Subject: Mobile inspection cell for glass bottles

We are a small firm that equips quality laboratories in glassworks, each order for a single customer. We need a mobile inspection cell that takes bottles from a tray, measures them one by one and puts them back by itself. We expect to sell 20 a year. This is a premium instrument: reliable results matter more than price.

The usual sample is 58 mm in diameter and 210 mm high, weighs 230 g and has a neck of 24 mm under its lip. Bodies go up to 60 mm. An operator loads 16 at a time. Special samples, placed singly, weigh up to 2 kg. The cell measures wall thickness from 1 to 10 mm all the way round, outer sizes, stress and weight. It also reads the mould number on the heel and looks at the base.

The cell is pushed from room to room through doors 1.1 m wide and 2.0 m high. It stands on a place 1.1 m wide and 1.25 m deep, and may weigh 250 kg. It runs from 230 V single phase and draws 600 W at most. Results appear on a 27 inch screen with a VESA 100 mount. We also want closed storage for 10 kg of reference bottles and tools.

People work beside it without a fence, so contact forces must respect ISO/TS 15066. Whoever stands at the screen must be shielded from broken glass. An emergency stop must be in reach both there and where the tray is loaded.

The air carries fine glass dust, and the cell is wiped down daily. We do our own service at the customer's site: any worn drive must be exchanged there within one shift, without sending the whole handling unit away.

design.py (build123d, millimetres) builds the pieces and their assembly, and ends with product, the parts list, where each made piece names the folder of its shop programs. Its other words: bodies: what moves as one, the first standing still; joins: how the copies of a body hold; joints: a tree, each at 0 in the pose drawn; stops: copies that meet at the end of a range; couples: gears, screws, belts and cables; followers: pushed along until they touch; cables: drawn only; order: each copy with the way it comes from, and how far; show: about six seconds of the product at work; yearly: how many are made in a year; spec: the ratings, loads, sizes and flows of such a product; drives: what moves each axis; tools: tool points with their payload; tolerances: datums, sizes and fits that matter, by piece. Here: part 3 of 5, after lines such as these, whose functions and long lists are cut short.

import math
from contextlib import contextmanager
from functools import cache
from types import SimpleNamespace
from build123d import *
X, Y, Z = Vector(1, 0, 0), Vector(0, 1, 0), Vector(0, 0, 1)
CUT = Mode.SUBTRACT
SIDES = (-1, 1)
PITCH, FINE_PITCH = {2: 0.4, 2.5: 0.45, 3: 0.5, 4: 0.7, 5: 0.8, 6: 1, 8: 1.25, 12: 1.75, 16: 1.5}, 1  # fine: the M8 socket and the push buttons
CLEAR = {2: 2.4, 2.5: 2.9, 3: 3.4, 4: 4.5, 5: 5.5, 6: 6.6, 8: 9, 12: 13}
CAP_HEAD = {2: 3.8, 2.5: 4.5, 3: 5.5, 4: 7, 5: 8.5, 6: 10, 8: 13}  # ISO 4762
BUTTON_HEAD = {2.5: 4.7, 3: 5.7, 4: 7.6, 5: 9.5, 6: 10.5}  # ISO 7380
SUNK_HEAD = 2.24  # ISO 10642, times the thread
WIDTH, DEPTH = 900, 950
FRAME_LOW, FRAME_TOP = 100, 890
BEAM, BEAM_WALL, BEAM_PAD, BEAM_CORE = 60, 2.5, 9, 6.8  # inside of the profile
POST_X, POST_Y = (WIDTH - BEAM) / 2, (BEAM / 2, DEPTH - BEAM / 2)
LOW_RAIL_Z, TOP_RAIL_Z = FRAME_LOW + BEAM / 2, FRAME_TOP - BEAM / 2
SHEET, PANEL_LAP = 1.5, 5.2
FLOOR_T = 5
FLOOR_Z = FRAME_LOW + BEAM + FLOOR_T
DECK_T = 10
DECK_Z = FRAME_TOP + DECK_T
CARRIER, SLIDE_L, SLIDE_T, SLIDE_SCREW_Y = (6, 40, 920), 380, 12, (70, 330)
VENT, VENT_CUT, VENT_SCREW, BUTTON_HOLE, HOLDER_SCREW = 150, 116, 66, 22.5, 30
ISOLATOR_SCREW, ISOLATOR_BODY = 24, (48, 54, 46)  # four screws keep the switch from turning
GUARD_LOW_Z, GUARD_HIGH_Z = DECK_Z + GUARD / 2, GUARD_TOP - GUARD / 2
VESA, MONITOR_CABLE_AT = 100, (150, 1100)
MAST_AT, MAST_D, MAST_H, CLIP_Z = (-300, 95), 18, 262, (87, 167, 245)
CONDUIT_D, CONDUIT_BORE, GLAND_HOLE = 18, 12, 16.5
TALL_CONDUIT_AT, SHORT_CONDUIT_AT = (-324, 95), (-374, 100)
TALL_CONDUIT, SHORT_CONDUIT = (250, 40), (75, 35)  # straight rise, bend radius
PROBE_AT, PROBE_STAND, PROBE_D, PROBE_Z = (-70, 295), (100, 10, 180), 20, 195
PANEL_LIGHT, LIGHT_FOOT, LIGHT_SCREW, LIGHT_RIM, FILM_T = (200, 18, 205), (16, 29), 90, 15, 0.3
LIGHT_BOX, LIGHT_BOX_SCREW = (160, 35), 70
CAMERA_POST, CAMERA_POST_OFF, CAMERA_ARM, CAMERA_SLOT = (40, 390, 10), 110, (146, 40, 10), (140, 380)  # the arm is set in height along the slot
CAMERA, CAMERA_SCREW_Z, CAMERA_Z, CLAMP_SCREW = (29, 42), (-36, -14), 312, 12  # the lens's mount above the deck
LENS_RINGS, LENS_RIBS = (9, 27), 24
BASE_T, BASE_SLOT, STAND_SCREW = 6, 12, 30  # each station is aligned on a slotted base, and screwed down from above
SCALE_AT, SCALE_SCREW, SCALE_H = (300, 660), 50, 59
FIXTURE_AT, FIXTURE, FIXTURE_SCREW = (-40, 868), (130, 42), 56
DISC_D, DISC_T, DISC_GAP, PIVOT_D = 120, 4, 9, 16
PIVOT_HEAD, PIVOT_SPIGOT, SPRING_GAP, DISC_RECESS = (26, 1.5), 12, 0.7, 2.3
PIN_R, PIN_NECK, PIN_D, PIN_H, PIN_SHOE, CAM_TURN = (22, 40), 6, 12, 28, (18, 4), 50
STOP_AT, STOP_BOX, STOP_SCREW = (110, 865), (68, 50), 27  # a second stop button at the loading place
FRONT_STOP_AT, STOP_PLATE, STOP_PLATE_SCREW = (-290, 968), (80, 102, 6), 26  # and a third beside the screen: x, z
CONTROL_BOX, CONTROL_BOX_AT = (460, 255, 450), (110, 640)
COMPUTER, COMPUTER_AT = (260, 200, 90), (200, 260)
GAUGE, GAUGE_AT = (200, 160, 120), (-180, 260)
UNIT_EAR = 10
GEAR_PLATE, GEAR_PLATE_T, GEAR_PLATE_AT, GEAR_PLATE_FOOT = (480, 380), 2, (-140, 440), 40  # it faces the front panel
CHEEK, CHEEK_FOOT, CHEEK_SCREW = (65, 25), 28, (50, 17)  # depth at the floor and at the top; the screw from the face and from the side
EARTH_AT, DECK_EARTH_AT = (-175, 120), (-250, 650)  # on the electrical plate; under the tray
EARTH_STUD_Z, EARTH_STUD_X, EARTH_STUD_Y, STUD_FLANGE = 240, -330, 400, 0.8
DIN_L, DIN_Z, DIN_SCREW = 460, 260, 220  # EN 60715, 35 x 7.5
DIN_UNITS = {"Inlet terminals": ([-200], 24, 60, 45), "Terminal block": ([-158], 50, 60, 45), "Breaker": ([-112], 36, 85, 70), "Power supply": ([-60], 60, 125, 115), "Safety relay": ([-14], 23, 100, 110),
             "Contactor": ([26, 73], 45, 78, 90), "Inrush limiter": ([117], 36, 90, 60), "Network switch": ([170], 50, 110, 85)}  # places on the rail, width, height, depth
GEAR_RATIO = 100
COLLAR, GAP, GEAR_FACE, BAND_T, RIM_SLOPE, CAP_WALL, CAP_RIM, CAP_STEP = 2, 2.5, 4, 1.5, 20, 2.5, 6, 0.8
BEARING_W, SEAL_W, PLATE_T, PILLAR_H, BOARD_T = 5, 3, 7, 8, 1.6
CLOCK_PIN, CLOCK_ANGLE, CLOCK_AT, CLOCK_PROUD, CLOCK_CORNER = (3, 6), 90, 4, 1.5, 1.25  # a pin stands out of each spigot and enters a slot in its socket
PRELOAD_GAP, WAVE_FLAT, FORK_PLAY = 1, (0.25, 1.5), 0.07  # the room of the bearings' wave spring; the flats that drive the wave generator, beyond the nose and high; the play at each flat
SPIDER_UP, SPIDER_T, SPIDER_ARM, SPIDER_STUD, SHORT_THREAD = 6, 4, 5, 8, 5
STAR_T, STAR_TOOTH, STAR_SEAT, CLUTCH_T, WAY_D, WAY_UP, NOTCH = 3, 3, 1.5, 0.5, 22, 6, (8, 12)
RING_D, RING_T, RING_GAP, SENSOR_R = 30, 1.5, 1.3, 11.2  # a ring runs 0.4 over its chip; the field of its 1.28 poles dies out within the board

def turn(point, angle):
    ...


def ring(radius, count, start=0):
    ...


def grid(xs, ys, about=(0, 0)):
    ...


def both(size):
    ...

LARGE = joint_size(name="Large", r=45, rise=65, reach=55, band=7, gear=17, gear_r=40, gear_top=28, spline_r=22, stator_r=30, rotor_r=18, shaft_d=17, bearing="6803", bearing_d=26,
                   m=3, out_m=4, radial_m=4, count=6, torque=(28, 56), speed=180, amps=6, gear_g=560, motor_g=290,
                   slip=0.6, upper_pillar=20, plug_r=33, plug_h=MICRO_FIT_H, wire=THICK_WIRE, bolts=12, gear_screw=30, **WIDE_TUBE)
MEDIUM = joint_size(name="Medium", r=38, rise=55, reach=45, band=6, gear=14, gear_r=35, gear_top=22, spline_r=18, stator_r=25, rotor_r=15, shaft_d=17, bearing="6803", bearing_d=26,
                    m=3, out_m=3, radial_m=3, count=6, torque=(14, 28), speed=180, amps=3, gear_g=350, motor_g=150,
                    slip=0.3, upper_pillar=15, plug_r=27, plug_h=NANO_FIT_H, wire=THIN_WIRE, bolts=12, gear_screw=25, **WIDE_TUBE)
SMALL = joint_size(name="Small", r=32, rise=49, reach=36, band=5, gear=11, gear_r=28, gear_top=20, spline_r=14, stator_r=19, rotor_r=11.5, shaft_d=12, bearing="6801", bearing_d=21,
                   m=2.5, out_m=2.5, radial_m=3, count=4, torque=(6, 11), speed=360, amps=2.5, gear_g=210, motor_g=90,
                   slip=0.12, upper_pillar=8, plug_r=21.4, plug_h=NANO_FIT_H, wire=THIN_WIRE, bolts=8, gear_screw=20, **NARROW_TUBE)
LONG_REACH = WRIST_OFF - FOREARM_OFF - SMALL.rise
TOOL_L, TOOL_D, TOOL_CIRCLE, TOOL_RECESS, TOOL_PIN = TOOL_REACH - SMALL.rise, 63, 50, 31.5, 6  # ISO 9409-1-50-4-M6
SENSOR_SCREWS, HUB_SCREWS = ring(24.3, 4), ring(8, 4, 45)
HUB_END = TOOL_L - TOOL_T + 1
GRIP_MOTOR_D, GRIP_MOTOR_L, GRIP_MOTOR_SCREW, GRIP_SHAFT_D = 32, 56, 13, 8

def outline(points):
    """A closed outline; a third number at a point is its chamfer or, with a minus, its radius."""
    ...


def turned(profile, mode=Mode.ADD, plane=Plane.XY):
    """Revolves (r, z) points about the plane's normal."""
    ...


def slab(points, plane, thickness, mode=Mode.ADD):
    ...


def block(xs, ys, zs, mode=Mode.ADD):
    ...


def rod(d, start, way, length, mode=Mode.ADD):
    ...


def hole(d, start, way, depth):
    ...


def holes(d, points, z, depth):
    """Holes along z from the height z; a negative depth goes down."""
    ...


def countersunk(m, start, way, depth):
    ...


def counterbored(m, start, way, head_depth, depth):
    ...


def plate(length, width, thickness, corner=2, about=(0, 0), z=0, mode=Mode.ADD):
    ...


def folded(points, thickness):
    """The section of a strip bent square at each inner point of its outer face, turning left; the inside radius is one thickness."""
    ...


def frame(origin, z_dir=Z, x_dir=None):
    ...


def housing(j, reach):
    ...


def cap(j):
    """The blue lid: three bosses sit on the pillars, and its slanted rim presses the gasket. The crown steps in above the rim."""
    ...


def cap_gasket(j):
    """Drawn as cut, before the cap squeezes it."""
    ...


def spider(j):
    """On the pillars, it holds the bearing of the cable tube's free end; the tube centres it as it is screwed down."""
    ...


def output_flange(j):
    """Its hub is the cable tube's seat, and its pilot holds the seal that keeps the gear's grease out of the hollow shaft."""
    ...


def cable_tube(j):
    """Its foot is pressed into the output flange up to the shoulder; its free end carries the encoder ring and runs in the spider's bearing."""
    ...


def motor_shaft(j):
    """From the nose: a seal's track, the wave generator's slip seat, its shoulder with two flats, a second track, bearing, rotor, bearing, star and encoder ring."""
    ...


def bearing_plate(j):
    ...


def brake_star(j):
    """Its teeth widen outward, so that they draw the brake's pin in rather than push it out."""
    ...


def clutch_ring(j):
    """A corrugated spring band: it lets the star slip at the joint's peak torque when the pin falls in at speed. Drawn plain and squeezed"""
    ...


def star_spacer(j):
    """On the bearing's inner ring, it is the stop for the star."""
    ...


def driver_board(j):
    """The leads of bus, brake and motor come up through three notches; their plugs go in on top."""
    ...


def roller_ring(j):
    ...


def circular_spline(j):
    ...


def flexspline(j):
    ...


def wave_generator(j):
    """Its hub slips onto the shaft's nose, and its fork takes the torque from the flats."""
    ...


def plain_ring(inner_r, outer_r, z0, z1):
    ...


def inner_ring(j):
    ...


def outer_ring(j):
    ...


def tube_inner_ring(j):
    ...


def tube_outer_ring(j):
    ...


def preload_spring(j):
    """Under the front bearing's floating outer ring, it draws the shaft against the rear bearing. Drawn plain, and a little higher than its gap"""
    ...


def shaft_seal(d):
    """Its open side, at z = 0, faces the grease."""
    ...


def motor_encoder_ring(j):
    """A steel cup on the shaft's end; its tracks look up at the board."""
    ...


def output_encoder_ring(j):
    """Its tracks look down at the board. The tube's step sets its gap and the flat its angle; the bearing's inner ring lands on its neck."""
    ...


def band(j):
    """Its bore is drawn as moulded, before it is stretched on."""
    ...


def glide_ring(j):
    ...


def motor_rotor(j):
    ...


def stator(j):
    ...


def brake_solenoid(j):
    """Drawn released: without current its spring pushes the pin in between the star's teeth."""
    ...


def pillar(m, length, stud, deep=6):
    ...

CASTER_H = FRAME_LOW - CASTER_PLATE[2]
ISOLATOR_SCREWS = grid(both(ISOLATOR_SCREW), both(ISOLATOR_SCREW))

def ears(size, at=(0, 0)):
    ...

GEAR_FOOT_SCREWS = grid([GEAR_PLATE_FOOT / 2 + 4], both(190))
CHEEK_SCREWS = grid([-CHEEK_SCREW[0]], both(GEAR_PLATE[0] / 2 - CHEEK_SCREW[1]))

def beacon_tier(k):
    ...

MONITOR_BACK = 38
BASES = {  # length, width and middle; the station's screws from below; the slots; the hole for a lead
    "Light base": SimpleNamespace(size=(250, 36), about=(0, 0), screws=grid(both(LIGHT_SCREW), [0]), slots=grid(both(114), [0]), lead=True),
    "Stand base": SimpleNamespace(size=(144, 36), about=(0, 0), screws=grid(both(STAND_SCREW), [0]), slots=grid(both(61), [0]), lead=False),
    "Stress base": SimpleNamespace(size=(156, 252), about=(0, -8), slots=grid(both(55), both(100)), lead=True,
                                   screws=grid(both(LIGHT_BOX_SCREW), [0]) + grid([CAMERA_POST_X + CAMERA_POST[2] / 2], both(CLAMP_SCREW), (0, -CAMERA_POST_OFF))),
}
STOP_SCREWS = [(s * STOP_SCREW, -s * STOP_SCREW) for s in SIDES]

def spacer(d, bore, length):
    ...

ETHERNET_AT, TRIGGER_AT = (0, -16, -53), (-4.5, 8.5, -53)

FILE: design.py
def make_camera():
    """C-mount at z = 0, looking along +z. Two angled plugs are in its back: Ethernet leaves along -y, the trigger along -x."""
    side, length = CAMERA
    with BuildPart() as p:
        block(both(side / 2), both(side / 2), (-length, -8))
        rod(28, (0, 0, 0), -Z, 8)
        hole(25.4, (0, 0, 0), -Z, 5)
        block(both(7.5), (ETHERNET_AT[1], 2), (-length - 18, -length))
        rod(9, (0, TRIGGER_AT[1], -length), -Z, 16)
        for z in CAMERA_SCREW_Z:
            hole(3, (-side / 2, 0, z), X, 5)
    return p.part


def make_stress_lens():
    """Its iris and focus rings are ribbed, and each has a locking screw."""
    with BuildPart() as p:
        turned([(0, -4), (12.7, -4), (12.7, 0), (16, 0), (16, 14), (15, 14), (15, 20), (16, 20), (16, 32), (14, 32), (14, 42), (12, 42), (12, 39), (0, 40)])
        for z in LENS_RINGS:
            with BuildSketch(Plane.XY.offset(z)), PolarLocations(16, LENS_RIBS):
                Rectangle(1, 1.2)
            extrude(amount=5, mode=CUT)
            rod(3.5, (0, 15, z - 3), Y, 6)
    return p.part


def make_camera_post():
    """x across, y up from the base."""
    width, height, t = CAMERA_POST
    with BuildPart() as p:
        plate(width, height, t, 2, (0, height / 2))
        with BuildSketch(), Locations((0, sum(CAMERA_SLOT) / 2)):
            SlotOverall(CAMERA_SLOT[1] - CAMERA_SLOT[0], 7.5, rotation=90)
        extrude(amount=t, mode=CUT)
        for x in both(CLAMP_SCREW):
            hole(5, (x, 0, t / 2), Y, 14)
    return p.part


CAMERA_SCREWS, CLAMP_SCREWS = grid([0], both((CAMERA_SCREW_Z[1] - CAMERA_SCREW_Z[0]) / 2)), grid([CAMERA_POST_OFF], both(CLAMP_SCREW))


def make_camera_arm():
    """x = 0 is the camera's axis; two screws through the post's slot keep the arm level."""
    length, width, t = CAMERA_ARM
    with BuildPart() as p:
        plate(length, width, t, 5, (CAMERA_POST_OFF + (CAMERA_POST[0] - length) / 2, 0))
        holes(6, CLAMP_SCREWS, 0, t)
        holes(CLEAR[3], CAMERA_SCREWS, 0, t)
    return p.part


def screw_heads(d, face, points):
    """The screws of a bought unit's own case."""
    with BuildSketch(face) as s, Locations(*points):
        Circle(d / 2)
        RegularPolygon(d / 5, 6, major_radius=False, mode=CUT)
    extrude(face.location * s.sketch_local, 0.6, dir=face.z_dir)


def make_light_box():
    side, height = LIGHT_BOX
    with BuildPart() as p:
        plate(side - 2, side - 2, height - 5, 4)
        plate(side, side, 5, 4, z=height - 5)
        plate(side - 50, side - 50, 3, 2, z=height - 3, mode=CUT)
        block(both(side / 2 - 20), (0, side / 2), (3, height - 7))
        screw_heads(6, Plane((0, side / 2, height / 2 - 2), x_dir=X, z_dir=Y), grid(both(side / 2 - 25), both(7.5)))
        screw_heads(8, Plane.XY.offset(height), grid(both(side / 2 - 12), both(side / 2 - 35)))
        holes(5, grid(both(LIGHT_BOX_SCREW), [0]), 0, 12)
    return p.part


def make_light_box_window():
    with BuildPart() as p:
        plate(LIGHT_BOX[0] - 50, LIGHT_BOX[0] - 50, 3, 2, z=LIGHT_BOX[1] - 3)
    return p.part


def make_light_panel():
    """It shines along +y."""
    w, t, h = PANEL_LIGHT
    with BuildPart() as p:
        block(both(w / 2), both(t / 2), (0, h))
        block(both(w / 2 - LIGHT_RIM), (t / 2 - 3, t / 2), (LIGHT_RIM, h - LIGHT_RIM), CUT)
        screw_heads(8, Plane((0, t / 2, h / 2), x_dir=X, z_dir=Y), grid(both((w - LIGHT_RIM) / 2), both(h / 2 - 2 * LIGHT_RIM)))
        holes(5, grid(both(LIGHT_SCREW), [0]), 0, 12)
    return p.part


def light_face(y, thickness):
    w, _, h = PANEL_LIGHT
    with BuildPart() as p:
        block(both(w / 2 - LIGHT_RIM), (y, y + thickness), (LIGHT_RIM, h - LIGHT_RIM))
    return p.part


def make_light_panel_diffuser():
    return light_face(PANEL_LIGHT[1] / 2 - 3, 3)


def make_polariser():
    """The light must be polarised before it enters the glass; the camera's pixels carry the analysers."""
    return light_face(PANEL_LIGHT[1] / 2, FILM_T)


PROBE_CLAMP = (18, 22, 16)  # half width, height above the probe's axis, screw above it


def make_probe_stand():
    """x across, y up; a screw draws the slit eye at the top shut on the probe, and a slot on each side lets it flex."""
    w, t, h = PROBE_STAND
    eye, top, screw = PROBE_CLAMP
    with BuildPart() as p:
        side = [(w / 2, BASE_T), (w / 2, h + 20), (eye + 8, h + 20), (eye + 8, h - 5), (eye, h - 5), (eye, PROBE_Z + top)]
        slab(side + [(-x, y) for x, y in reversed(side)], Plane.XY, t)
        fillet(p.edges().filter_by(Axis.Z), 3.5)
        holes(PROBE_D, [(0, PROBE_Z)], 0, t)
        block(both(1.6), (PROBE_Z, PROBE_Z + top), (0, t), CUT)
        hole(CLEAR[4], (eye, PROBE_Z + screw, t / 2), -X, eye)
        hole(4, (-eye, PROBE_Z + screw, t / 2), X, eye)
        for x in both(STAND_SCREW):
            hole(5, (x, BASE_T, t / 2), Y, 14)
    return p.part


def make_probe():
    with BuildPart() as p:
        turned([(0, -48), (3, -48), (3, -35), (PROBE_D / 2, -30), (PROBE_D / 2, 55, 1), (7, 55), (7, 53), (0, 53)])
    return p.part


def make_scale():
    with BuildPart() as p:
        plate(130, 130, SCALE_H - 9, 8)
        rod(16, (0, 0, SCALE_H), -Z, 9)
        rod(100, (0, 0, SCALE_H), -Z, 3)
        holes(5, grid(both(SCALE_SCREW), [0]), 0, 12)
    return p.part


def make_mast():
    with BuildPart() as p:
        rod(MAST_D, (0, 0, 0), Z, MAST_H)
        hole(8, (0, 0, 0), Z, 20)
    return p.part


def make_conduit_clip():
    """One eye snaps on the mast, the other on the conduit."""
    apart = TALL_CONDUIT_AT[0] - MAST_AT[0]
    with BuildPart() as p:
        with BuildSketch():
            SlotCenterPoint((apart / 2, 0), (0, 0), MAST_D + 5)
            for x, d in ((0, MAST_D), (apart, CONDUIT_D)):
                with Locations((x, 0)):
                    Circle(d / 2, mode=CUT)
                    add(outline([(0.6 - d / 2, 0), (d / 2 - 0.6, 0), (d / 2 - 0.6, 4.5), (d / 2 + 2, d / 2 + 3), (-d / 2 - 2, d / 2 + 3), (0.6 - d / 2, 4.5)]), mode=CUT)
        extrude(amount=8)
    return p.part


def conduit(rise, radius, run, fitting):
    """Corrugated hose on its screwed fitting: up, round a quarter bend toward +x, and on."""
    r, bore, pitch = CONDUIT_D / 2, CONDUIT_BORE / 2, 5
    ribs = lambda z0, z1: [pt for z in range(z0, z1 - pitch + 1, pitch) for pt in ((r - 1.5, z), (r - 1.5, z + 2), (r, z + 2), (r, z + pitch))]
    with BuildPart() as p:
        turned([(bore, -DECK_T), (8, -DECK_T), (8, 0), (13, 0), (13, fitting - 8), (r, fitting), *ribs(fitting, rise), (bore, rise)])
        bend = Axis((radius, 0, rise), Y)
        walls = [Face(Wire.make_circle(r - 1.5 * (k % 2 == 0), Plane.XY.offset(rise)), [Wire.make_circle(bore, Plane.XY.offset(rise))]).rotate(bend, 5 * k) for k in range(18)]
        revolve(walls, bend, 5)
        turned([(bore, 0), *ribs(0, run), (bore, run)], plane=Plane((radius, 0, rise + radius), z_dir=X))
    return p.part


def make_tall_conduit():
    return conduit(*TALL_CONDUIT, 5, 65)


def make_short_conduit():
    return conduit(*SHORT_CONDUIT, 40, 20)


FIXTURE_BUTTON_Z = 22
DISC_Z = FIXTURE[1] + DISC_GAP
PIN_AT = sum(PIN_R) / 2


def make_fixture_base():
    side, height = FIXTURE
    with BuildPart() as p:
        plate(side, side, height, 4)
        plate(side - 36, side - 16, height - 10, 10, mode=CUT)
        holes(CLEAR[6], grid(both(FIXTURE_SCREW), both(FIXTURE_SCREW)), 0, height)
        holes(6, [(0, 0)], height, -10)
        hole(16, (0, side / 2, FIXTURE_BUTTON_Z), -Y, 8)  # fine thread
    return p.part


def make_fixture_hub():
    return spacer(25, CLEAR[6], DISC_GAP)


def scalloped_disc(bore):
    with BuildSketch() as s:
        Circle(DISC_D / 2)
        with PolarLocations(DISC_D / 2 + 8, 4, 45):
            Circle(16, mode=CUT)
        Circle(bore / 2, mode=CUT)
    extrude(s.sketch, DISC_T)


def make_guide_disc():
    with BuildPart() as p:
        scalloped_disc(PIVOT_SPIGOT + 0.2)
        with BuildSketch(), PolarLocations(PIN_AT, 4):
            SlotCenterToCenter(PIN_R[1] - PIN_R[0], PIN_NECK + 0.2)
        extrude(amount=DISC_T, mode=CUT)
    return p.part


def make_cam_disc():
    """Its four curved slots move the pins in and out together; the container stands on its flat top."""
    with BuildPart() as p:
        scalloped_disc(PIVOT_D + 0.2)
        arc = Edge.make_three_point_arc(turn((PIN_R[0], 0), CAM_TURN / 2), (PIN_AT, 0), turn((PIN_R[1], 0), -CAM_TURN / 2))
        with BuildSketch(), PolarLocations(0, 4):
            SlotArc(arc, PIN_NECK + 0.4)
        extrude(amount=DISC_T, mode=CUT)
        holes(PIVOT_HEAD[0] + 0.5, [(0, 0)], DISC_T, -DISC_RECESS)
    return p.part


PIVOT_NECK = DISC_T - DISC_RECESS + SPRING_GAP


def make_pivot():
    """Its shoulder clamps the guide disc; its head lies just under the cam disc's top."""
    (head, t), spigot = PIVOT_HEAD, DISC_T - 0.5
    with BuildPart() as p:
        turned([(0, -spigot), (PIVOT_SPIGOT / 2, -spigot, 0.3), (PIVOT_SPIGOT / 2, 0), (PIVOT_D / 2, 0, 0.2), (PIVOT_D / 2, PIVOT_NECK), (head / 2, PIVOT_NECK), (head / 2, PIVOT_NECK + t, 0.3), (0, PIVOT_NECK + t)])
        countersunk(6, (0, 0, PIVOT_NECK + t), -Z, PIVOT_NECK + t + spigot)
    return p.part


def make_wave_washer():
    """Drawn plain, and a little higher than its gap"""
    return plain_ring(PIVOT_D / 2 + 0.5, PIVOT_HEAD[0] / 2 - 0.5, 0, SPRING_GAP + 0.1)


PIN_GRIP = 2 * DISC_T + 0.2


def make_centring_pin():
    with BuildPart() as p:
        turned([(CLEAR[3] / 2, 0), (PIN_NECK / 2, 0), (PIN_NECK / 2, PIN_GRIP), (PIN_D / 2, PIN_GRIP), (PIN_D / 2, PIN_GRIP + PIN_H, 0.5), (CLEAR[3] / 2, PIN_GRIP + PIN_H)])
    return p.part


def make_pin_shoe():
    """Keeps its pin upright under the guide disc."""
    with BuildPart() as p:
        rod(PIN_SHOE[0], (0, 0, 0), -Z, PIN_SHOE[1])
        holes(3, [(0, 0)], 0, -PIN_SHOE[1])
    return p.part


# ---------------------------------------------------------------- controls; z points out of the panel


def make_start_button():
    with BuildPart() as p:
        turned([(0, -26), (6, -26), (6, -10), (8, -10), (8, 0), (10, 0), (9, 2), (6, 2), (6, 1.5), (0, 1.5)])
    return p.part


def isolator_shaft(play=0):
    """From the knob through the plate, where a collar keeps it, into the switch"""
    r, end = 4 + play, -SHEET - 25 - play
    with BuildPart() as p:
        turned([(0, end), (r, end), (r, 6 - play), (r + 3, 6 - play), (r + 3, 9 + play), (r, 9 + play), (r, 15), (0, 15)])
    return p.part


def make_isolator_plate():
    with BuildPart() as p:
        plate(65, 65, 6, 6)
        rod(58, (0, 0, 6), Z, 8)
        rod(22, (0, 0, 0), -Z, 14)
        add(isolator_shaft(0.05), mode=CUT)
        for x, y in ISOLATOR_SCREWS:
            countersunk(4, (x, y, 6), -Z, 6)
    return p.part


def make_isolator_knob():
    with BuildPart() as p:
        rod(52, (0, 0, 14.3), Z, 8.7)
        plate(16, 56, 20, 7, z=23)
        add(isolator_shaft())
    return p.part


def contact_block(width, height, depth):
    with BuildPart() as p:
        block(both(width / 2), both(height / 2), (-depth, 0))
        hole(22, (0, 0, 0), -Z, 15)
    return p.part


def make_isolator_switch():
    with BuildPart() as p:
        add(contact_block(*ISOLATOR_BODY))
        plate(60, 60, 8, 3, z=-8)
        hole(22.2, (0, 0, 0), -Z, 15)
        add(Pos(0, 0, SHEET) * isolator_shaft(0.05), mode=CUT)
        holes(4, ISOLATOR_SCREWS, 0, -8)
    return p.part


def make_lamp_block():
    return contact_block(30, 42, 45)


def make_green_button():
    with BuildPart() as p:
        turned([(0, -14), (11, -14), (11, 0), (15, 0), (14.5, 10), (12, 10), (11.5, 12), (0, 12.5)])
    return p.part


def make_vent():
    with BuildPart() as p:
        plate(VENT, VENT, 15, 5)
        chamfer(p.edges().group_by(Axis.Z)[-1], 3)
        block(both(VENT_CUT / 2 - 2), both(VENT_CUT / 2 - 2), (0, 10), CUT)
        for y in range(-48, 49, 12):
            slab([(y - 4, 15), (y - 1, 15), (y + 4, 10), (y + 1, 10)], Plane.YZ.offset(-55), 110, CUT)
        holes(4, grid(both(VENT_SCREW), both(VENT_SCREW)), 0, 9)
    return p.part


def make_fan():
    with BuildPart() as p:
        plate(VENT - 6, VENT - 6, 3, 5, z=-3)
        plate(120, 120, 35, 5, z=-38)
        holes(114, [(0, 0)], 0, -38)
        rod(44, (0, 0, -38), Z, 32)
        for a in range(0, 180, 45):
            with Locations(Location((0, 0, -36), (0, 0, a))):
                Box(116, 6, 4)
        holes(CLEAR[4], grid(both(VENT_SCREW), both(VENT_SCREW)), 0, -3)
    return p.part


def make_mains_plug():
    with BuildPart() as p:
        turned([(0, 0), (7, 0), (9, 25), (18, 35), (18, 55, 1), (0, 55)])
        for x in both(9.5):
            rod(4.8, (x, 0, 55), Z, 19)
    return p.part


def make_gland():
    with BuildPart() as p:
        with BuildSketch():
            RegularPolygon(9.5, 6, major_radius=False)
        extrude(amount=3.5)
        turned([(0, -8), (8, -8), (8, 0), (7.6, 0), (7.6, 5.5), (10.6, 5.5), (10.6, 19), (7.6, 25), (0, 25)])
        hole(8, (0, 0, -8), Z, 33)
    return p.part


PENDANT_W = 74
PENDANT_BACK = [(-78, 18, 4), (-45, 24), (-10, 35), (25, 31), (55, 20), (78, 19, 5)]  # (up, out from the panel)
PENDANT_SEAM, PENDANT_FACE = [(78, 30), (30, 42), (-78, 47)], [(-78, 60, 3), (-18, 60), (76, 39, 3)]


def pendant_slab(points, width):
    slab(points, Plane.YZ.offset(-width / 2), width)


def make_pendant_holder():
    with BuildPart() as p:
        pendant_slab([(-45, 0), (55, 0), *PENDANT_BACK[-2:0:-1]], 50)
        holes(4, grid([0], both(HOLDER_SCREW)), 0, 10)
    return p.part


def make_pendant_back():
    with BuildPart() as p:
        pendant_slab(PENDANT_BACK + PENDANT_SEAM, PENDANT_W)
        pendant_slab([(72, 21), (90, 26, 3), (90, 30), (72, 30)], PENDANT_W / 2)
    return p.part


def make_pendant_front():
    """The slope of its face holds a display and nine keys."""
    (low_y, low_z), (high_y, high_z, _) = PENDANT_FACE[1:]
    slope = Plane((0, low_y, low_z), x_dir=X, z_dir=(0, low_z - high_z, high_y - low_y))
    with BuildPart() as p:
        pendant_slab(PENDANT_SEAM + PENDANT_FACE, PENDANT_W)
        with BuildSketch(slope), Locations((0, 68)):
            RectangleRounded(50, 30, 2)
        extrude(amount=-1, mode=CUT)
        with BuildSketch(slope), Locations((0, 27)), GridLocations(17, 13, 3, 3):
            RectangleRounded(13, 9, 2)
        extrude(amount=0.8)
        turned([(0, 0), (8, 0), (5, 58), (0, 58)], plane=Plane((0, -78, 55), z_dir=-Y))
    return p.part


def make_stop_button():
    with BuildPart() as p:
        turned([(0, 0), (8, 0), (8, 8), (15, 10), (15, 16), (10, 20), (0, 21)])
    return p.part


def make_stop_box():
    """Its lid meets its base at a seam; the cable comes in from below."""
    side, high = STOP_BOX
    with BuildPart() as p:
        plate(side, side, high / 2, 6)
        plate(side - 1, side - 1, high / 2, 6, z=high / 2)
        holes(12, [(0, 0)], 0, 15)
        for x, y in STOP_SCREWS:
            counterbored(4, (x, y, high), -Z, high - 8, high)
    return p.part


def make_stop_plate():
    """Screwed to the guard's front sill, it carries the stop button beside the screen; the cable goes back through the pane behind it."""
    (w, h, t), low = STOP_PLATE, GUARD_LOW_Z - FRONT_STOP_AT[1]
    with BuildPart() as p:
        plate(w, h, t, 5, (0, low - 13 + h / 2))
        holes(12, [(0, 0)], 0, t)
        holes(4, STOP_SCREWS, 0, t)
        holes(CLEAR[5], grid(both(STOP_PLATE_SCREW), [low]), 0, t)
    return p.part


def make_reset_button():
    with BuildPart() as p:
        turned([(0, 0), (9, 0), (9, 4, 1), (0, 4)])
    return p.part


def cased_unit(size):
    """A closed unit with a mounting ear at each end."""
    w, d, h = size
    with BuildPart() as p:
        plate(w, d, h, 6)
        plate(w + 4 * UNIT_EAR, d / 2, 3, 4)
        holes(CLEAR[5], ears(size), 0, 3)
    return p.part

def make_control_box():
    return cased_unit(CONTROL_BOX)


def make_computer():
    return cased_unit(COMPUTER)


def make_gauge_controller():
    return cased_unit(GAUGE)


def make_gear_plate():
    """Its face is x = 0 and its foot points along +x. Behind it stand two cheeks on feet of their own, with a flange between their tops."""
    (w, h), t, (deep, top) = GEAR_PLATE, GEAR_PLATE_T, CHEEK
    relief = 2 * t + 1
    with BuildPart() as p:
        extrude(Pos(0, 0, relief) * folded([(-deep, -w / 2), (0, -w / 2), (0, w / 2), (-deep, w / 2)], t), h - 2 * relief, dir=Z)
        slab([(-deep, CHEEK_FOOT), (-top, h - relief), (-deep, h - relief)], Plane.XZ.offset(-w / 2), w, CUT)
        for path in ([(-t, h / 2), (-t, 0), (GEAR_PLATE_FOOT, 0)], [(0, h / 2), (0, h), (-top, h)]):
            extrude(Plane.XZ.offset(relief - w / 2).location * folded(path, t), w - 2 * relief, dir=-Y)
        for path in ([(-w / 2, CHEEK_FOOT), (-w / 2, 0), (CHEEK_FOOT - w / 2, 0)], [(w / 2 - CHEEK_FOOT, 0), (w / 2, 0), (w / 2, CHEEK_FOOT)]):
            extrude(Plane.YZ.offset(-deep).location * folded(path, t), deep - relief, dir=X)
        holes(CLEAR[5], GEAR_FOOT_SCREWS + CHEEK_SCREWS, 0, t)
        for y in both(DIN_SCREW):
            hole(CLEAR[4], (0, y, DIN_Z), -X, t)
        hole(CLEAR[5], (0, *EARTH_AT), -X, t)
    return p.part


def make_earth_stud():
    with BuildPart() as p:
        turned([(0, 0), (5.5, 0), (5.5, STUD_FLANGE), (2.5, STUD_FLANGE), (2.5, 10, 0.5), (0, 10)])
    return p.part


def make_earth_lug():
    """Its barrel points along +y."""
    with BuildPart() as p:
        plate(10, 10, 0.8, 4.9)
        block(both(2), (0, 10), (0, 0.8))
        rod(5, (0, 8, 2.5), Y, 9)
        holes(5.3, [(0, 0)], 0, 0.8)
    return p.part


def make_din_rail():
    """Along x; z points off the plate."""
    half = [(13.5, 0), (13.5, 6.5), (17.5, 6.5), (17.5, 7.5), (12.5, 7.5), (12.5, 1)]
    with BuildPart() as p:
        slab(half + [(-u, v) for u, v in reversed(half)], Plane.YZ.offset(-DIN_L / 2), DIN_L)
        holes(CLEAR[4], grid(both(DIN_SCREW), [0]), 0, 1)
    return p.part


def din_unit(name):
    _, w, h, d = DIN_UNITS[name]
    with BuildPart() as p:
        block(both(w / 2), both(h / 2), (4, d - 15))
        block(both(w / 2), both(22.5), (4, d))
        block(both(w / 2), both(17.5), (6.5, 7.5), CUT)
        block(both(w / 2), both(14), (4, 7.5), CUT)
    return p.part


# ---------------------------------------------------------------- standard parts


def screw(kind, m, length):
    """ISO 4762, 7380 or 10642; the shank points to -z."""
    r = m / 2
    head = {"ISO4762": [(r, 0), (CAP_HEAD[m] / 2, 0), (CAP_HEAD[m] / 2, m, m / 10), (0, m)],
            "ISO7380": [(r, 0), (BUTTON_HEAD.get(m, 0) / 2, 0), (0.46 * BUTTON_HEAD.get(m, 0), 0.2 * m), (0.4 * m, 0.55 * m), (0, 0.55 * m)],
            "ISO10642": [(r, r - SUNK_HEAD * r), (SUNK_HEAD * r, 0), (0, 0)]}[kind]
    with BuildPart() as p:
        turned([(0, -length), (r, -length, m / 10), *head])
        with BuildSketch(Plane.XY.offset(head[-1][1])):
            RegularPolygon(0.3 * m, 6, major_radius=False)
        extrude(amount=-0.4 * m, mode=CUT)
    return p.part


def nut(m, across, height):
    with BuildPart() as p:
        with BuildSketch():
            RegularPolygon(across / 2, 6, major_radius=False)
            Circle(m / 2, mode=CUT)
        extrude(amount=height)
    return p.part


def dowel(d, length):
    with BuildPart() as p:
        turned([(0, 0), (d / 2, 0, d / 10), (d / 2, length, d / 10), (0, length)])
    return p.part


# ---------------------------------------------------------------- pieces that come in sizes


def make_large_housing():
    return housing(LARGE, LARGE.reach)


def make_large_cap():
    return cap(LARGE)


def make_large_cap_gasket():
    return cap_gasket(LARGE)


def make_large_output_flange():
    return output_flange(LARGE)


def make_large_cable_tube():
    return cable_tube(LARGE)


def make_large_motor_shaft():
    return motor_shaft(LARGE)


def make_large_bearing_plate():
    return bearing_plate(LARGE)


def make_large_brake_star():
    return brake_star(LARGE)


def make_large_driver_board():
    return driver_board(LARGE)


def make_large_roller_ring():
    return roller_ring(LARGE)


def make_large_circular_spline():
    return circular_spline(LARGE)


def make_large_flexspline():
    return flexspline(LARGE)


def make_large_wave_generator():
    return wave_generator(LARGE)


def make_large_stator():
    return stator(LARGE)


def make_large_rotor():
    return motor_rotor(LARGE)


def make_large_band():
    return band(LARGE)


def make_large_glide_ring():
    return glide_ring(LARGE)


def make_large_pillar():
    return pillar(LARGE.m, LARGE.upper_pillar, SPIDER_STUD)


def make_large_spider():
    return spider(LARGE)


def make_medium_housing():
    return housing(MEDIUM, MEDIUM.reach)


def make_medium_cap():
    return cap(MEDIUM)


def make_medium_cap_gasket():
    return cap_gasket(MEDIUM)


def make_medium_output_flange():
    return output_flange(MEDIUM)


def make_medium_cable_tube():
    return cable_tube(MEDIUM)


def make_medium_motor_shaft():
    return motor_shaft(MEDIUM)


def make_medium_bearing_plate():
    return bearing_plate(MEDIUM)


def make_medium_driver_board():
    return driver_board(MEDIUM)


def make_medium_roller_ring():
    return roller_ring(MEDIUM)


def make_medium_circular_spline():
    return circular_spline(MEDIUM)


def make_medium_flexspline():
    return flexspline(MEDIUM)


def make_medium_wave_generator():
    return wave_generator(MEDIUM)


def make_medium_stator():
    return stator(MEDIUM)


def make_medium_rotor():
    return motor_rotor(MEDIUM)


def make_medium_band():
    return band(MEDIUM)


def make_medium_glide_ring():
    return glide_ring(MEDIUM)


def make_medium_pillar():
    return pillar(MEDIUM.m, MEDIUM.upper_pillar, SPIDER_STUD)


def make_medium_spider():
    return spider(MEDIUM)


def make_small_housing():
    return housing(SMALL, SMALL.reach)


def make_small_cap():
    return cap(SMALL)


def make_small_cap_gasket():
    return cap_gasket(SMALL)


def make_small_output_flange():
    return output_flange(SMALL)


def make_small_cable_tube():
    return cable_tube(SMALL)


def make_small_motor_shaft():
    return motor_shaft(SMALL)


def make_small_bearing_plate():
    return bearing_plate(SMALL)


def make_small_brake_star():
    return brake_star(SMALL)


def make_small_driver_board():
    return driver_board(SMALL)


def make_small_roller_ring():
    return roller_ring(SMALL)


def make_small_circular_spline():
    return circular_spline(SMALL)


def make_small_flexspline():
    return flexspline(SMALL)


def make_small_wave_generator():
    return wave_generator(SMALL)


def make_small_stator():
    return stator(SMALL)


def make_small_rotor():
    return motor_rotor(SMALL)


def make_small_band():
    return band(SMALL)


def make_small_glide_ring():
    return glide_ring(SMALL)


def make_small_pillar():
    return pillar(SMALL.m, SMALL.upper_pillar, SPIDER_STUD)


def make_small_spider():
    return spider(SMALL)


def make_plate_pillar_m3():
    return pillar(LARGE.m, PILLAR_H, 12)


def make_inner_ring_6803():
    return inner_ring(LARGE)


def make_outer_ring_6803():
    return outer_ring(LARGE)


def make_shaft_seal_17():
    return shaft_seal(LARGE.shaft_d)


def make_shaft_seal_15():
    return shaft_seal(LARGE.nose_d)


def make_star_spacer_17():
    return star_spacer(LARGE)


def make_motor_encoder_ring_17():
    return motor_encoder_ring(LARGE)


def make_clutch_ring_17():
    return clutch_ring(LARGE)


def make_elbow_clutch_ring():
    return clutch_ring(MEDIUM)


def make_board_pillar_m3():
    return pillar(LARGE.m, SPIDER_UP, 6, SHORT_THREAD)


def make_inner_ring_6700():
    return tube_inner_ring(LARGE)


def make_outer_ring_6700():
    return tube_outer_ring(LARGE)


def make_preload_spring_26():
    return preload_spring(LARGE)


def make_output_encoder_ring_12():
    return output_encoder_ring(LARGE)


def make_brake_solenoid_17():
    return brake_solenoid(LARGE)


def make_plate_pillar_m2_5():
    return pillar(SMALL.m, PILLAR_H, 12)


def make_inner_ring_6801():
    return inner_ring(SMALL)


def make_outer_ring_6801():
    return outer_ring(SMALL)


def make_shaft_seal_12():
    return shaft_seal(SMALL.shaft_d)


def make_shaft_seal_10():
    return shaft_seal(SMALL.nose_d)


def make_star_spacer_12():
    return star_spacer(SMALL)


def make_motor_encoder_ring_12():
    return motor_encoder_ring(SMALL)


def make_clutch_ring_12():
    return clutch_ring(SMALL)


def make_board_pillar_m2_5():
    return pillar(SMALL.m, SPIDER_UP, 6, SHORT_THREAD)


def make_inner_ring_mr117():
    return tube_inner_ring(SMALL)


def make_outer_ring_mr117():
    return tube_outer_ring(SMALL)


def make_preload_spring_21():
    return preload_spring(SMALL)


def make_output_encoder_ring_8():
    return output_encoder_ring(SMALL)


def make_brake_solenoid_12():
    return brake_solenoid(SMALL)


def make_long_small_housing():
    return housing(SMALL, LONG_REACH)


def make_beacon_green():
    return beacon_tier(1)


def make_beacon_red():
    return beacon_tier(2)


def make_beacon_clear():
    return beacon_tier(3)


def make_beacon_lid():
    return beacon_tier(4)


def make_inlet_terminals():
    return din_unit("Inlet terminals")


def make_terminal_block():
    return din_unit("Terminal block")


def make_breaker():
    return din_unit("Breaker")


def make_power_supply():
    return din_unit("Power supply")


def make_safety_relay():
    return din_unit("Safety relay")


def make_contactor():
    return din_unit("Contactor")


def make_inrush_limiter():
    return din_unit("Inrush limiter")


def make_network_switch():
    return din_unit("Network switch")


def make_gland_nut():
    return nut(16, 24, 8)


def make_caster_nut():
    return nut(12, 18, 6)


def make_nut_m3():
    return nut(3, 5.5, 2.4)


def make_nut_m4():
    return nut(4, 7, 3.2)


def make_nut_m5():
    return nut(5, 8, 4.7)


def make_earth_lock_washer():
    return plain_ring(2.65, 5, 0, 0.6)


def make_slot_washer():
    return plain_ring(3.2, 6, 0, 1.6)


def make_foot_dowel():
    return dowel(5, 16)


def make_clocking_pin():
    return dowel(*CLOCK_PIN)


def make_tool_dowel():
    return dowel(TOOL_PIN, 12)


# ---------------------------------------------------------------- pieces

BRIGHT, GREY, BLACK = "aluminium", "#aeafab paint", "#1b1b1d paint"
ARM_GREY, CAP_BLUE, DARK = "#85847f paint", "#8fb4dc plastic", "#4a4d57 paint"
A6063, A6061, A7075, A5052, A356 = "aluminium 6063-T6", "aluminium 6061-T6", "aluminium 7075-T6", "aluminium 5052-H32", "aluminium A356"
DC01, S235, C45, INOX, POM = "steel DC01", "mild steel S235", "steel C45", "stainless steel 304", "acetal (POM)"
pieces = {}


def made(material, finish, *names):
    pieces.update({name: {"folder": name.lower().replace(" ", "_").replace("-", "_"), "material": material, "finish": finish} for name in names})


def bought(name, sold_as, finish, grams, material=None, threads=(), **more):
    pieces[name] = {"bought": sold_as, "finish": finish, "grams": grams, **({"material": material} if material else {}), **({"threads": list(threads)} if threads else {}), **more}


def thread(d, start, way, length, male=False, pitch=None):
    return {"male": male, "d": d, "pitch": pitch or PITCH[d], "from": list(start), "to": list(Vector(*start) + way * length)}


def tapped(d, points, z, depth):
    return [thread(d, (x, y, z), Z, depth) for x, y in points]


made(A6063, BRIGHT, "Post", "Low cross rail", "Low side rail", "Top front rail", "Top rear rail", "Top side rail", "Cross member", "Guard front post", "Guard rear post", "Guard front sill",
     "Guard side sill", "Guard front rail", "Guard side rail", "Jamb", "Pull", "Push bar", "Slide carrier", "Plinth post")
made(DC01, GREY, "Left panel", "Right panel", "Rear panel", "Front panel", "Drawer box")
made(DC01, DARK, "Hood", "Hood back", "Hood wall", "Hood window wall")
made("galvanised steel DX51D", "zinc steel", "Gear plate", "Drawer well")
made(S235, "zinc steel", "Caster plate")
made("free-cutting steel 11SMnPb30", "blackened steel", "Bar sleeve")
made(A5052, BRIGHT, "Deck", "Floor plate", "Cable shelf", "Tray base", "Camera post", "Hatch cover", "Stop plate", "Beacon bracket", *BASES)
made(A7075, BRIGHT, "Jaw")
made(A5052, "#b9bdc1 paint", "Drawer front", "Name plate")
made(A5052, BLACK, "Plinth", "Tie bar", "Camera arm", "Lens stand")
made(A6061, BRIGHT, "Pedestal", "Arm foot", "Upper arm tube", "Forearm tube", "Sensor housing", "Tool flange", "Finger", "Fixture hub", "Pivot", "Mount block", "Light foot")
made(A6061, BLACK, "Coupling", "Gripper body", "Fixture base", "Probe stand", "Tray spacer")
made(A6061, "#55565a paint", "Mast")
made(A356, ARM_GREY, "Long small housing", "Elbow knuckle")
made(C45, "steel", "Pinion")
made("alloy steel 42CrMo4", "steel", "Rack")
made(C45, "blackened steel", "Gripper guide")
made(INOX, "stainless steel", "Tray top", "Guide disc", "Cam disc", "Pin shoe")
made(POM, "white plastic", "Tray liner", "Conduit clip")
made(POM, "black plastic", "Centring pin")
made("PA12", "black plastic", "Bar foot", "V-pad", "Low V-pad", "Fingertip", "Mount cap")
made("PC", "clear", "Front pane", "Side pane")
made("rubber EPDM", "black rubber", "Front strip", "Side strip", "Upright strip")

for j in (LARGE, MEDIUM, SMALL):
    made(A356, ARM_GREY, f"{j.name} housing")
    made("PA12", CAP_BLUE, f"{j.name} cap")
    made("foam", "grey plastic", f"{j.name} cap gasket")
    made(A5052, BRIGHT, f"{j.name} spider")
    made(A7075, BRIGHT, f"{j.name} output flange")
    made(A6061, BRIGHT, f"{j.name} bearing plate", f"{j.name} cable tube")
    made(C45, "steel", f"{j.name} motor shaft")
    made(INOX, "stainless steel", f"{j.name} brake star")
    made("FR4", "green", f"{j.name} driver board")
    gear, motor = f"strain wave reducer size {j.gear}, {GEAR_RATIO}:1, hollow built-in set with a forked hub, in a crossed roller bearing of {2 * j.gear_r}", f"frameless brushless motor {2 * j.stator_r} mm, 48 V, {j.amps} A peak"
    bought(f"{j.name} roller ring", gear, "steel", round(0.45 * j.gear_g), "steel")
    bought(f"{j.name} circular spline", gear, "steel", round(0.33 * j.gear_g), "steel", tapped(j.out_m, j.out_screws, GEAR_FACE, 9))
    bought(f"{j.name} flexspline", gear, "blackened steel", round(0.1 * j.gear_g), "steel")
    bought(f"{j.name} wave generator", gear, "steel", round(0.12 * j.gear_g), "steel")
    bought(f"{j.name} stator", motor, "copper", round(0.7 * j.motor_g), "steel")
    bought(f"{j.name} rotor", motor, "blackened steel", round(0.3 * j.motor_g), "steel")
    bought(f"{j.name} band", f"flat sealing ring {2 * j.r} x {j.band}", "black rubber", 3, "rubber NBR")
    bought(f"{j.name} glide ring", f"PTFE glide ring {2 * j.r - 3}", "white plastic", 1, "PTFE")
    bought(f"{j.name} pillar", f"hexagon pillar M{j.m}x{j.upper_pillar}, male and female", "nickel", round(0.045 * j.m * j.upper_pillar + 0.4, 1), "brass", [thread(j.m, (0, 0, 0), -Z, SPIDER_STUD, True), thread(j.m, (0, 0, j.upper_pillar), -Z, 6)])
    bought(f"Board pillar M{j.m}", f"hexagon pillar M{j.m}x{SPIDER_UP}, male and female", "nickel", j.m - 1.7, "brass", [thread(j.m, (0, 0, 0), -Z, 6, True), thread(j.m, (0, 0, SPIDER_UP), -Z, SHORT_THREAD)])
    bought(f"Plate pillar M{j.m}", f"hexagon pillar M{j.m}x{PILLAR_H}, male and female", "nickel", j.m - 1.3, "brass", [thread(j.m, (0, 0, 0), -Z, 12, True), thread(j.m, (0, 0, PILLAR_H), -Z, 6)])
    pieces[f"Inner ring {j.bearing}"], pieces[f"Outer ring {j.bearing}"] = {"bought": f"BEARING {j.bearing}"}, {"bought": f"BEARING {j.bearing}"}
    for race_name in ("Inner", "Outer"):
        bought(f"{race_name} ring {j.guide}", f"ball bearing {j.guide}-2Z, {j.end_d} x {j.guide_d} x {j.guide_w}", "steel", round(j.guide_d * j.guide_w / 70, 1), "steel")
    bought(f"Preload spring {j.bearing_d}", f"wave spring washer for bearings of {j.bearing_d}, three waves, 2 high, {2 * j.bearing_d} N at {PRELOAD_GAP}", "steel", 0.2, "spring steel", flexible=True)
    for d in (j.shaft_d, j.nose_d):
        bought(f"Shaft seal {d}", f"shaft seal {d}x{d + 6}x{SEAL_W}", "black rubber", 1, "rubber NBR")
    nonius = f"axial multipole nonius encoder ring {RING_D}, 32 and 31 pole pairs, on a steel carrier"
    bought(f"Motor encoder ring {j.shaft_d}", f"{nonius}, bore {j.shaft_d}", "dark grey plastic", 6, "steel")
    bought(f"Output encoder ring {j.tube_d}", f"{nonius} with spring clip hub, bore {j.tube_d} with a flat", "dark grey plastic", 7, "steel")
    bought(f"Star spacer {j.shaft_d}", f"spacer ring {j.shaft_d} x {j.shaft_d + 2.5} x {STAR_SEAT}", "steel", 0.7, "steel")
    j.clutch = "Elbow clutch ring" if j is MEDIUM else f"Clutch ring {j.shaft_d}"
    bought(j.clutch, f"tolerance ring {j.shaft_d} x {STAR_T}, slips at {j.slip} N m", "steel", 0.3, "spring steel")
    bought(f"Brake solenoid {j.shaft_d}", "spring-applied brake pin solenoid 12 V 1.5 W", "#27508f plastic", 4, "steel")
del pieces["Medium brake star"]  # the elbow takes the large one

bought("Board socket", "Nano-Fit socket 2 x 2, 6.5 A, with keyed plug", "black plastic", 1.2, "PA6")
bought("Large board socket", "Micro-Fit socket 2 x 2, 8.5 A, with keyed plug", "black plastic", 2, "PA6")
bought("Motor socket", "Nano-Fit socket 1 x 3, 6.5 A, with keyed plug", "white plastic", 1, "PA6")
bought("Brake socket", "PH socket, 2 poles, 2 A, with keyed plug", "white plastic", 0.3, "PA6")
bought("Foot socket", "flange socket, 4 poles, 48 V 12 A, with two keyed plugs", "black plastic", 35, "PA6")
bought("Pinion key", "parallel key DIN 6885 2x2x6", "steel", 0.2, "steel")
bought("Earth stud", "earthing weld stud M5x10 with large flange", "copper", 1.6, "steel", [thread(5, (0, 0, 10), -Z, 10 - STUD_FLANGE, True)])
bought("Grommet", "slit sleeve grommet 20", "black rubber", 2, "rubber EPDM")
bought("Short grommet", "slit sleeve grommet 20, short", "black rubber", 1.5, "rubber EPDM")
bought("Wide grommet", "slit sleeve grommet 32", "black rubber", 3, "rubber EPDM")
bought("Wave washer", "wave spring washer 17 x 25 x 0.3, three waves, 1.1 high, 50 N at 0.7", "stainless steel", 0.6, "stainless spring steel 301", flexible=True)
bought("Earth lug", "earth ring lug M5", "brass", 1.5, "brass")
bought("Earth lock washer", "serrated lock washer M5", "zinc steel", 0.3, "steel")
bought("Slip ring rotor", "capsule slip ring with clip hub, 4 ways, 3 A", "brass", 3, "brass")
bought("Slip ring stator", "capsule slip ring with clip hub, 4 ways, 3 A", "black plastic", 4, "PA6")
bought("Force sensor", "six-axis force and torque sensor 55, 200 N, 10 N m, with 24 V tool supply", BRIGHT, 35, "aluminium", tapped(3, HUB_SCREWS, -HUB_END, 8))
bought("Tool plug", "M8 socket, 8 pins, with angled plug", "black plastic", 8, "brass", [thread(8, (0, 0, 0), -Z, 8, True, FINE_PITCH)])
GRIP_MOTOR = "brushless planetary gear motor 24 V 30 W, 4 N m, 5.6 N m peak, with brake, encoder and driver"
bought("Gripper motor", GRIP_MOTOR, "steel", 290, "steel", tapped(3, ring(GRIP_MOTOR_SCREW, 4, 45), 0, 7))
bought("Gripper motor shaft", GRIP_MOTOR, "steel", 11, "steel")
bought("Bottle", "glass bottle 275 ml", "#3f9a3f plastic", 230, "glass", prop=True)
CASTER = "swivel caster 80 with total brake, stem M12, 125 kg"
bought("Caster stem", CASTER, "zinc steel", 90, "steel", [thread(12, (0, 0, CASTER_H), Z, 14, True)])
bought("Caster fork", CASTER, "zinc steel", 270, "steel")
bought("Caster hub", CASTER, "#8d8d8a plastic", 55, "PA6")
bought("Caster tyre", CASTER, "#6e2f2c plastic", 40, "polyurethane")
bought("Plug", "soft cover plug 14", "#d0d0cd plastic", 1, "TPE")
bought("Guard plug", "soft cover plug 10", "#d0d0cd plastic", 0.4, "TPE")
bought("Guard cap", "soft profile end cap 30 x 30", "#c9c9c6 plastic", 3, "TPE")
bought("Gusset", "ribbed angle bracket 40 x 40 x 28", BRIGHT, 40, "aluminium")
bought("Slide channel", "telescopic drawer slide 450, travel 350, with hold-in detent", "zinc steel", 280, "steel", [thread(4, (0, 0, z), X, 4) for z in SLIDE_SCREW_Y])
bought("Slide runner", "telescopic drawer slide 450, travel 350, with hold-in detent", "zinc steel", 220, "steel", [thread(4, (SLIDE_T, 0, z), -X, SLIDE_T - 4.5) for z in SLIDE_SCREW_Y])
bought("Light bar", "LED light bar 24 V 8 W", BRIGHT, 160, "aluminium")
BEACON = "stack light 50, three tiers, 24 V 3 W"
bought("Beacon base", BEACON, "#2b2b2d plastic", 110, "PA6")
for name, finish in (("Beacon green", "#0b8a45 plastic"), ("Beacon red", "#d0202c plastic"), ("Beacon clear", "#ddd6cf plastic"), ("Beacon lid", "#2b2b2d plastic")):
    bought(name, BEACON, finish, 45, "PC")
bought("Monitor", "monitor 27 inch 230 V 30 W, VESA 100", "#202022 plastic", 3200, "ABS", tapped(4, grid(both(VESA / 2), both(VESA / 2)), -MONITOR_BACK, 10))
bought("Screen", "monitor 27 inch 230 V 30 W, VESA 100", "#b4b4c0 plastic", 900, "glass")
bought("Monitor arm", "monitor column, VESA 100", BLACK, 1100, "aluminium")
bought("Tag", "plain tag plate", "#e3cf2e plastic", 6, "ABS")
bought("Star knob", "star knob 30, stud M6x14", "black plastic", 14, "PA6", [thread(6, (0, 0, 0), -Z, 14, True)])
C_MOUNT = dict(pitch=0.794)  # 1 inch, 32 threads
bought("Side lens", "telecentric lens 80, C-mount", BLACK, 420, "aluminium", [thread(25.4, (0, 0, -60), -Z, 4, True, **C_MOUNT)])
bought("Side lens glass", "telecentric lens 80, C-mount", "clear", 75, "glass")
bought("Stress lens", "lens 16 mm, C-mount", BLACK, 80, "aluminium", [thread(25.4, (0, 0, 0), -Z, 4, True, **C_MOUNT)])
bought("Camera", "polarisation camera, power over Ethernet 3 W, with angled plugs", BLACK, 80, "aluminium", [thread(25.4, (0, 0, 0), -Z, 5, **C_MOUNT), *(thread(3, (-CAMERA[0] / 2, 0, z), X, 5) for z in CAMERA_SCREW_Z)])
bought("Light box", "red backlight with circular polariser 110 x 110, 24 V 8 W", BLACK, 1100, "aluminium", tapped(5, grid(both(LIGHT_BOX_SCREW), [0]), 0, 12))
bought("Light box window", "red backlight with circular polariser 110 x 110, 24 V 8 W", "#ff5a48 plastic", 45, "acrylic")
bought("Light panel", "red backlight 170 x 175, 24 V 12 W", BLACK, 950, "aluminium", tapped(5, grid(both(LIGHT_SCREW), [0]), 0, 12))
bought("Light panel diffuser", "red backlight 170 x 175, 24 V 12 W", "#ff5a48 plastic", 105, "acrylic")
bought("Polariser", "self-adhesive circular polariser film 170 x 175", "#e04a3c plastic", 12, "PET")
bought("Probe", "chromatic confocal probe 20, walls 0.2 to 15 mm", BLACK, 110, "aluminium")
bought("Scale", "weighing module 2 kg, 24 V 3 W", "stainless steel", 1900, "stainless steel", tapped(5, grid(both(SCALE_SCREW), [0]), 0, 12))
bought("Tall conduit", "corrugated conduit 18 with swivel fitting M16, 320 long", "#e6e4de plastic", 40, "PA6", [thread(16, (0, 0, 0), -Z, DECK_T, True)])
bought("Short conduit", "corrugated conduit 18 with swivel fitting M16, 170 long", "#e6e4de plastic", 25, "PA6", [thread(16, (0, 0, 0), -Z, DECK_T, True)])
bought("Start button", "push button 16 with blue ring light, 24 V", "#5a7cff plastic", 15, "stainless steel", [thread(16, (0, 0, 0), -Z, 10, True, FINE_PITCH)])
bought("Isolator plate", "rotary isolator handle, red on yellow", "#e8b81c plastic", 40, "PA6")
bought("Isolator knob", "rotary isolator handle, red on yellow", "#a3242a plastic", 30, "PA6")
bought("Isolator switch", "load switch, 2 poles, 230 V 16 A, four-hole mounting 48", "grey plastic", 120, "PA6", tapped(4, ISOLATOR_SCREWS, -8, 8))
bought("Green button", "lit push button head 22", "#18c878 plastic", 15, "PC", [thread(22, (0, 0, 0), -Z, 14, True, FINE_PITCH)])
bought("Lamp block", "contact and lamp block 24 V", "black plastic", 35, "PA6", [thread(22, (0, 0, 0), -Z, 15, pitch=FINE_PITCH)])
bought("Vent", "filter grille 150", "#c2b9b2 plastic", 150, "ABS", tapped(4, grid(both(VENT_SCREW), both(VENT_SCREW)), 0, 9))
bought("Fan", "fan 120, 24 V 5 W", "black plastic", 260, "PBT")
bought("Pendant holder", "steel wall cradle", "#3a3a3d paint", 320, "steel", tapped(4, grid([0], both(HOLDER_SCREW)), 0, 10))
PENDANT = "hand unit 24 V with two-channel stop button, reset and holding magnet 60 N"
for name, finish, grams in (("Pendant back", "#dcae1c plastic", 200), ("Pendant front", "#3b3d42 plastic", 190), ("Stop button", "#d02838 plastic", 25), ("Reset button", "#3050ff plastic", 10)):
    bought(name, PENDANT, finish, grams, "ABS")
DECK_STOP = "boxed stop button 24 V, two channels"
bought("Stop box", DECK_STOP, "#e8b81c plastic", 130, "PC")
bought("Stop box button", DECK_STOP, "#d02838 plastic", 25, "PC")
bought("Mains plug", "mains plug 230 V 16 A", "black plastic", 50, "PVC")
bought("Control box", "arm control box 230 V 350 W, output 48 V 7 A with brake chopper, safety inputs", "#8f9294 paint", 12000, "steel")
bought("Computer", "fanless computer 230 V 90 W", BLACK, 3800, "aluminium")
bought("Gauge controller", "confocal controller 24 V 20 W, 4 kHz", "#9aa0a6 paint", 2800, "aluminium")
bought("DIN rail", "top hat rail 35 x 7.5", "zinc steel", 130, "steel")
for name, sold_as, finish, grams in (("Inlet terminals", "covered terminals L, N, PE, 230 V 16 A, rail clip", "#9ac233 plastic", 50),
                                     ("Terminal block", "terminal block L, N, PE, 230 V 16 A, rail clip", "grey plastic", 120),
                                     ("Breaker", "residual current circuit breaker C10, 30 mA, 2 poles, 230 V, rail clip", "white plastic", 220),
                                     ("Power supply", "power supply 230 V to 24 V 120 W, rail clip", BRIGHT, 650), ("Safety relay", "safety relay 24 V, two channels, delayed contacts, feedback loop, rail clip", "yellow plastic", 190),
                                     ("Contactor", "contactor 48 V DC 12 A with mirror contact, coil 24 V, rail clip", "dark grey plastic", 370),
                                     ("Inrush limiter", "inrush limiter 48 V DC 16 A, 22 ohm with timed bypass, rail clip", "grey plastic", 130),
                                     ("Network switch", "Ethernet switch with power over Ethernet, 8 ports, 24 V 20 W, rail clip", "#27508f paint", 480)):
    bought(name, sold_as, finish, grams, "PC")
pieces.update({"Gland": {"bought": "GLAND M16", "finish": "#c2b9b2 plastic"}, "Gland nut": {"bought": "ISO4035 M16x1.5"}, "Caster nut": {"bought": "ISO4035 M12"},
               **{f"Nut M{m}": {"bought": f"ISO4032 M{m}"} for m in (3, 4, 5)},
               "Slot washer": {"bought": "ISO7089 M6"}, "Clocking pin": {"bought": "ISO2338 3x6"}, "Foot dowel": {"bought": "ISO2338 5x16"}, "Tool dowel": {"bought": "ISO2338 6x12"}})

# ---------------------------------------------------------------- places, in the order of assembly

places, bodies, joins, joints, couples, drives, stops, followers, cables = {}, {"cabinet": []}, [], [], [], [], [], [], []
open_steps, earths = [[]], {}
SCREW_NAMES = {"ISO4762": "Cap screw", "ISO7380": "Button screw", "ISO10642": "Sunk screw"}
CAP, BUTTON, SUNK = SCREW_NAMES
FIXED = "cabinet"


def xyz(vector):
    return [round(v, 4) for v in Vector(*vector)]


def axis_of(place):
    return Plane(place).z_dir


def copy_of(piece, place, body=FIXED):
    places.setdefault(piece, []).append(place)
    bodies.setdefault(body, []).append(name := f"{piece}-{len(places[piece])}")
    return name


def step(names, way, travel, **more):
    open_steps[-1].append({"put": names, **({"from": xyz(way), "travel": travel} if way else {}), **more})
    return names


def put(piece, place, way=None, travel=0, body=FIXED, **more):
    return step([copy_of(piece, place, body)], way, travel, **more)[0]


def put_all(piece, spots, way, travel, body=FIXED):
    return step([copy_of(piece, place, body) for place in spots], way, travel)


def fasten(kind, m, length, spots, body=FIXED, deep=4):
    """Screws; those that come from one side go in one step. Their heads lie that deep among their neighbours.

    All screws of arm, gripper, centring fixture and push bar are pre-coated with thread locker."""
    piece = f"{SCREW_NAMES[kind]} M{m}x{length}"
    pieces[piece] = {"bought": f"{kind} M{m}x{length}"}
    sides = {}
    for place in spots:
        sides.setdefault(tuple(round(v, 3) + 0 for v in axis_of(place)), []).append(place)
    return [name for same in sides.values() for name in put_all(piece, same, axis_of(same[0]), length + deep, body)]


def heads(place, points, z, down=False):
    """Screw heads at that height of a piece's own frame."""
    return [place * frame((x, y, z), -Z if down else Z, X) for x, y in points]


def earth(name, place, stud=None):
    """An earth point of its own; z points out of the metal, y along the wire. stud: the panel that a stud is welded to."""
    way = axis_of(place)
    if stud:
        joins.append([put("Earth stud", place, way, 12), stud, "weld"])  # masked for coating
        place = place * Pos(0, 0, STUD_FLANGE)
    put("Earth lock washer", place, way, 12)
    put("Earth lug", place * Pos(0, 0, 0.6), way, 12)
    if stud:
        put("Nut M5", place * Pos(0, 0, 1.4), way, 12)
    else:
        fasten(BUTTON, 5, 10, [place * Pos(0, 0, 1.4)])
    earths[name] = place


@contextmanager
def group(name, way, travel):
    open_steps.append([])
    yield
    steps = open_steps.pop()
    open_steps[-1].append({"group": name, "steps": steps})
    step([f"@{name}"], way, travel)


def hinge(name, on, moves, place, **more):
    joints.append({"name": name, "type": "hinge", "on": on, "moves": moves, "at": xyz(place.position), "axis": xyz(axis_of(place)), **more})


def slide(name, on, moves, at, way, travel, **more):
    joints.append({"name": name, "type": "slide", "on": on, "moves": moves, "at": xyz(at), "axis": xyz(way), "range": travel, **more})


def cable(d, finish, corners, radius=None):
    """A cable through corners, each a point or (body, point), rounded to three diameters at least."""
    corners = [c if isinstance(c[0], str) else (FIXED, c) for c in (tuple(c) for c in corners)]
    points, through = [Vector(*p) for _, p in corners], []
    ways = [(b - a).normalized() for a, b in zip(points, points[1:])]
    for (body, _), point, a, b in zip(corners, points, [ways[0], *ways], [*ways, ways[-1]]):
        back = (radius or 3.4 * d) * math.tan(math.radians(a.get_angle(b)) / 2)
        for spot, way in ((point - a * back, a), (point + b * back, b)):
            if not through or (spot - Vector(through[-1][1])).length > 0.5:
                through.append([body, xyz(spot), xyz(way)])
    cables.append({"d": d, "finish": finish, "through": through})


def spot(place, *point):
    return (place * Pos(*point)).position


def on_deck(at, lift=0):
    return Pos(*at, DECK_Z + lift)


def beam(origin, inward, toward_panel):
    return frame(origin, inward.cross(toward_panel), inward)


HERE = Location()
FACING_FRONT = dict(z_dir=-Y, x_dir=X)
ENDS_Y = list(zip(POST_Y, (Y, -Y)))
CORNERS = [(-POST_X, POST_Y[0], 0), (POST_X, POST_Y[0], 90), (POST_X, POST_Y[1], 180), (-POST_X, POST_Y[1], 270)]
POSTS = [Pos(x, y, FRAME_LOW) * Rot(0, 0, a) for x, y, a in CORNERS]


def corner_screws(z):
    fasten(CAP, 8, 25, [post * frame(way * (BEAM / 2 - BEAM_PAD) + Z * (z - FRAME_LOW), -way) for post in POSTS for way in (X, Y)])
    for k, post in enumerate(POSTS):
        for way in (X, Y):
            place = post * frame(-way * BEAM / 2 + Z * (z - FRAME_LOW), -way)
            joins.append([put("Plug", place, axis_of(place), 12), f"Post-{k + 1}", "press"])


# Lower frame and casters
put_all("Post", POSTS, Z, 100)
put_all("Low cross rail", [beam((0, y, LOW_RAIL_Z), inward, Z) for y, inward in ENDS_Y], -Z, 70)
put_all("Low side rail", [beam((s * POST_X, DEPTH / 2, LOW_RAIL_Z), -s * X, Z) for s in SIDES], -Z, 70)
corner_screws(LOW_RAIL_Z)
put("Floor plate", Pos(0, 0, FLOOR_Z - FLOOR_T), Z, 750)
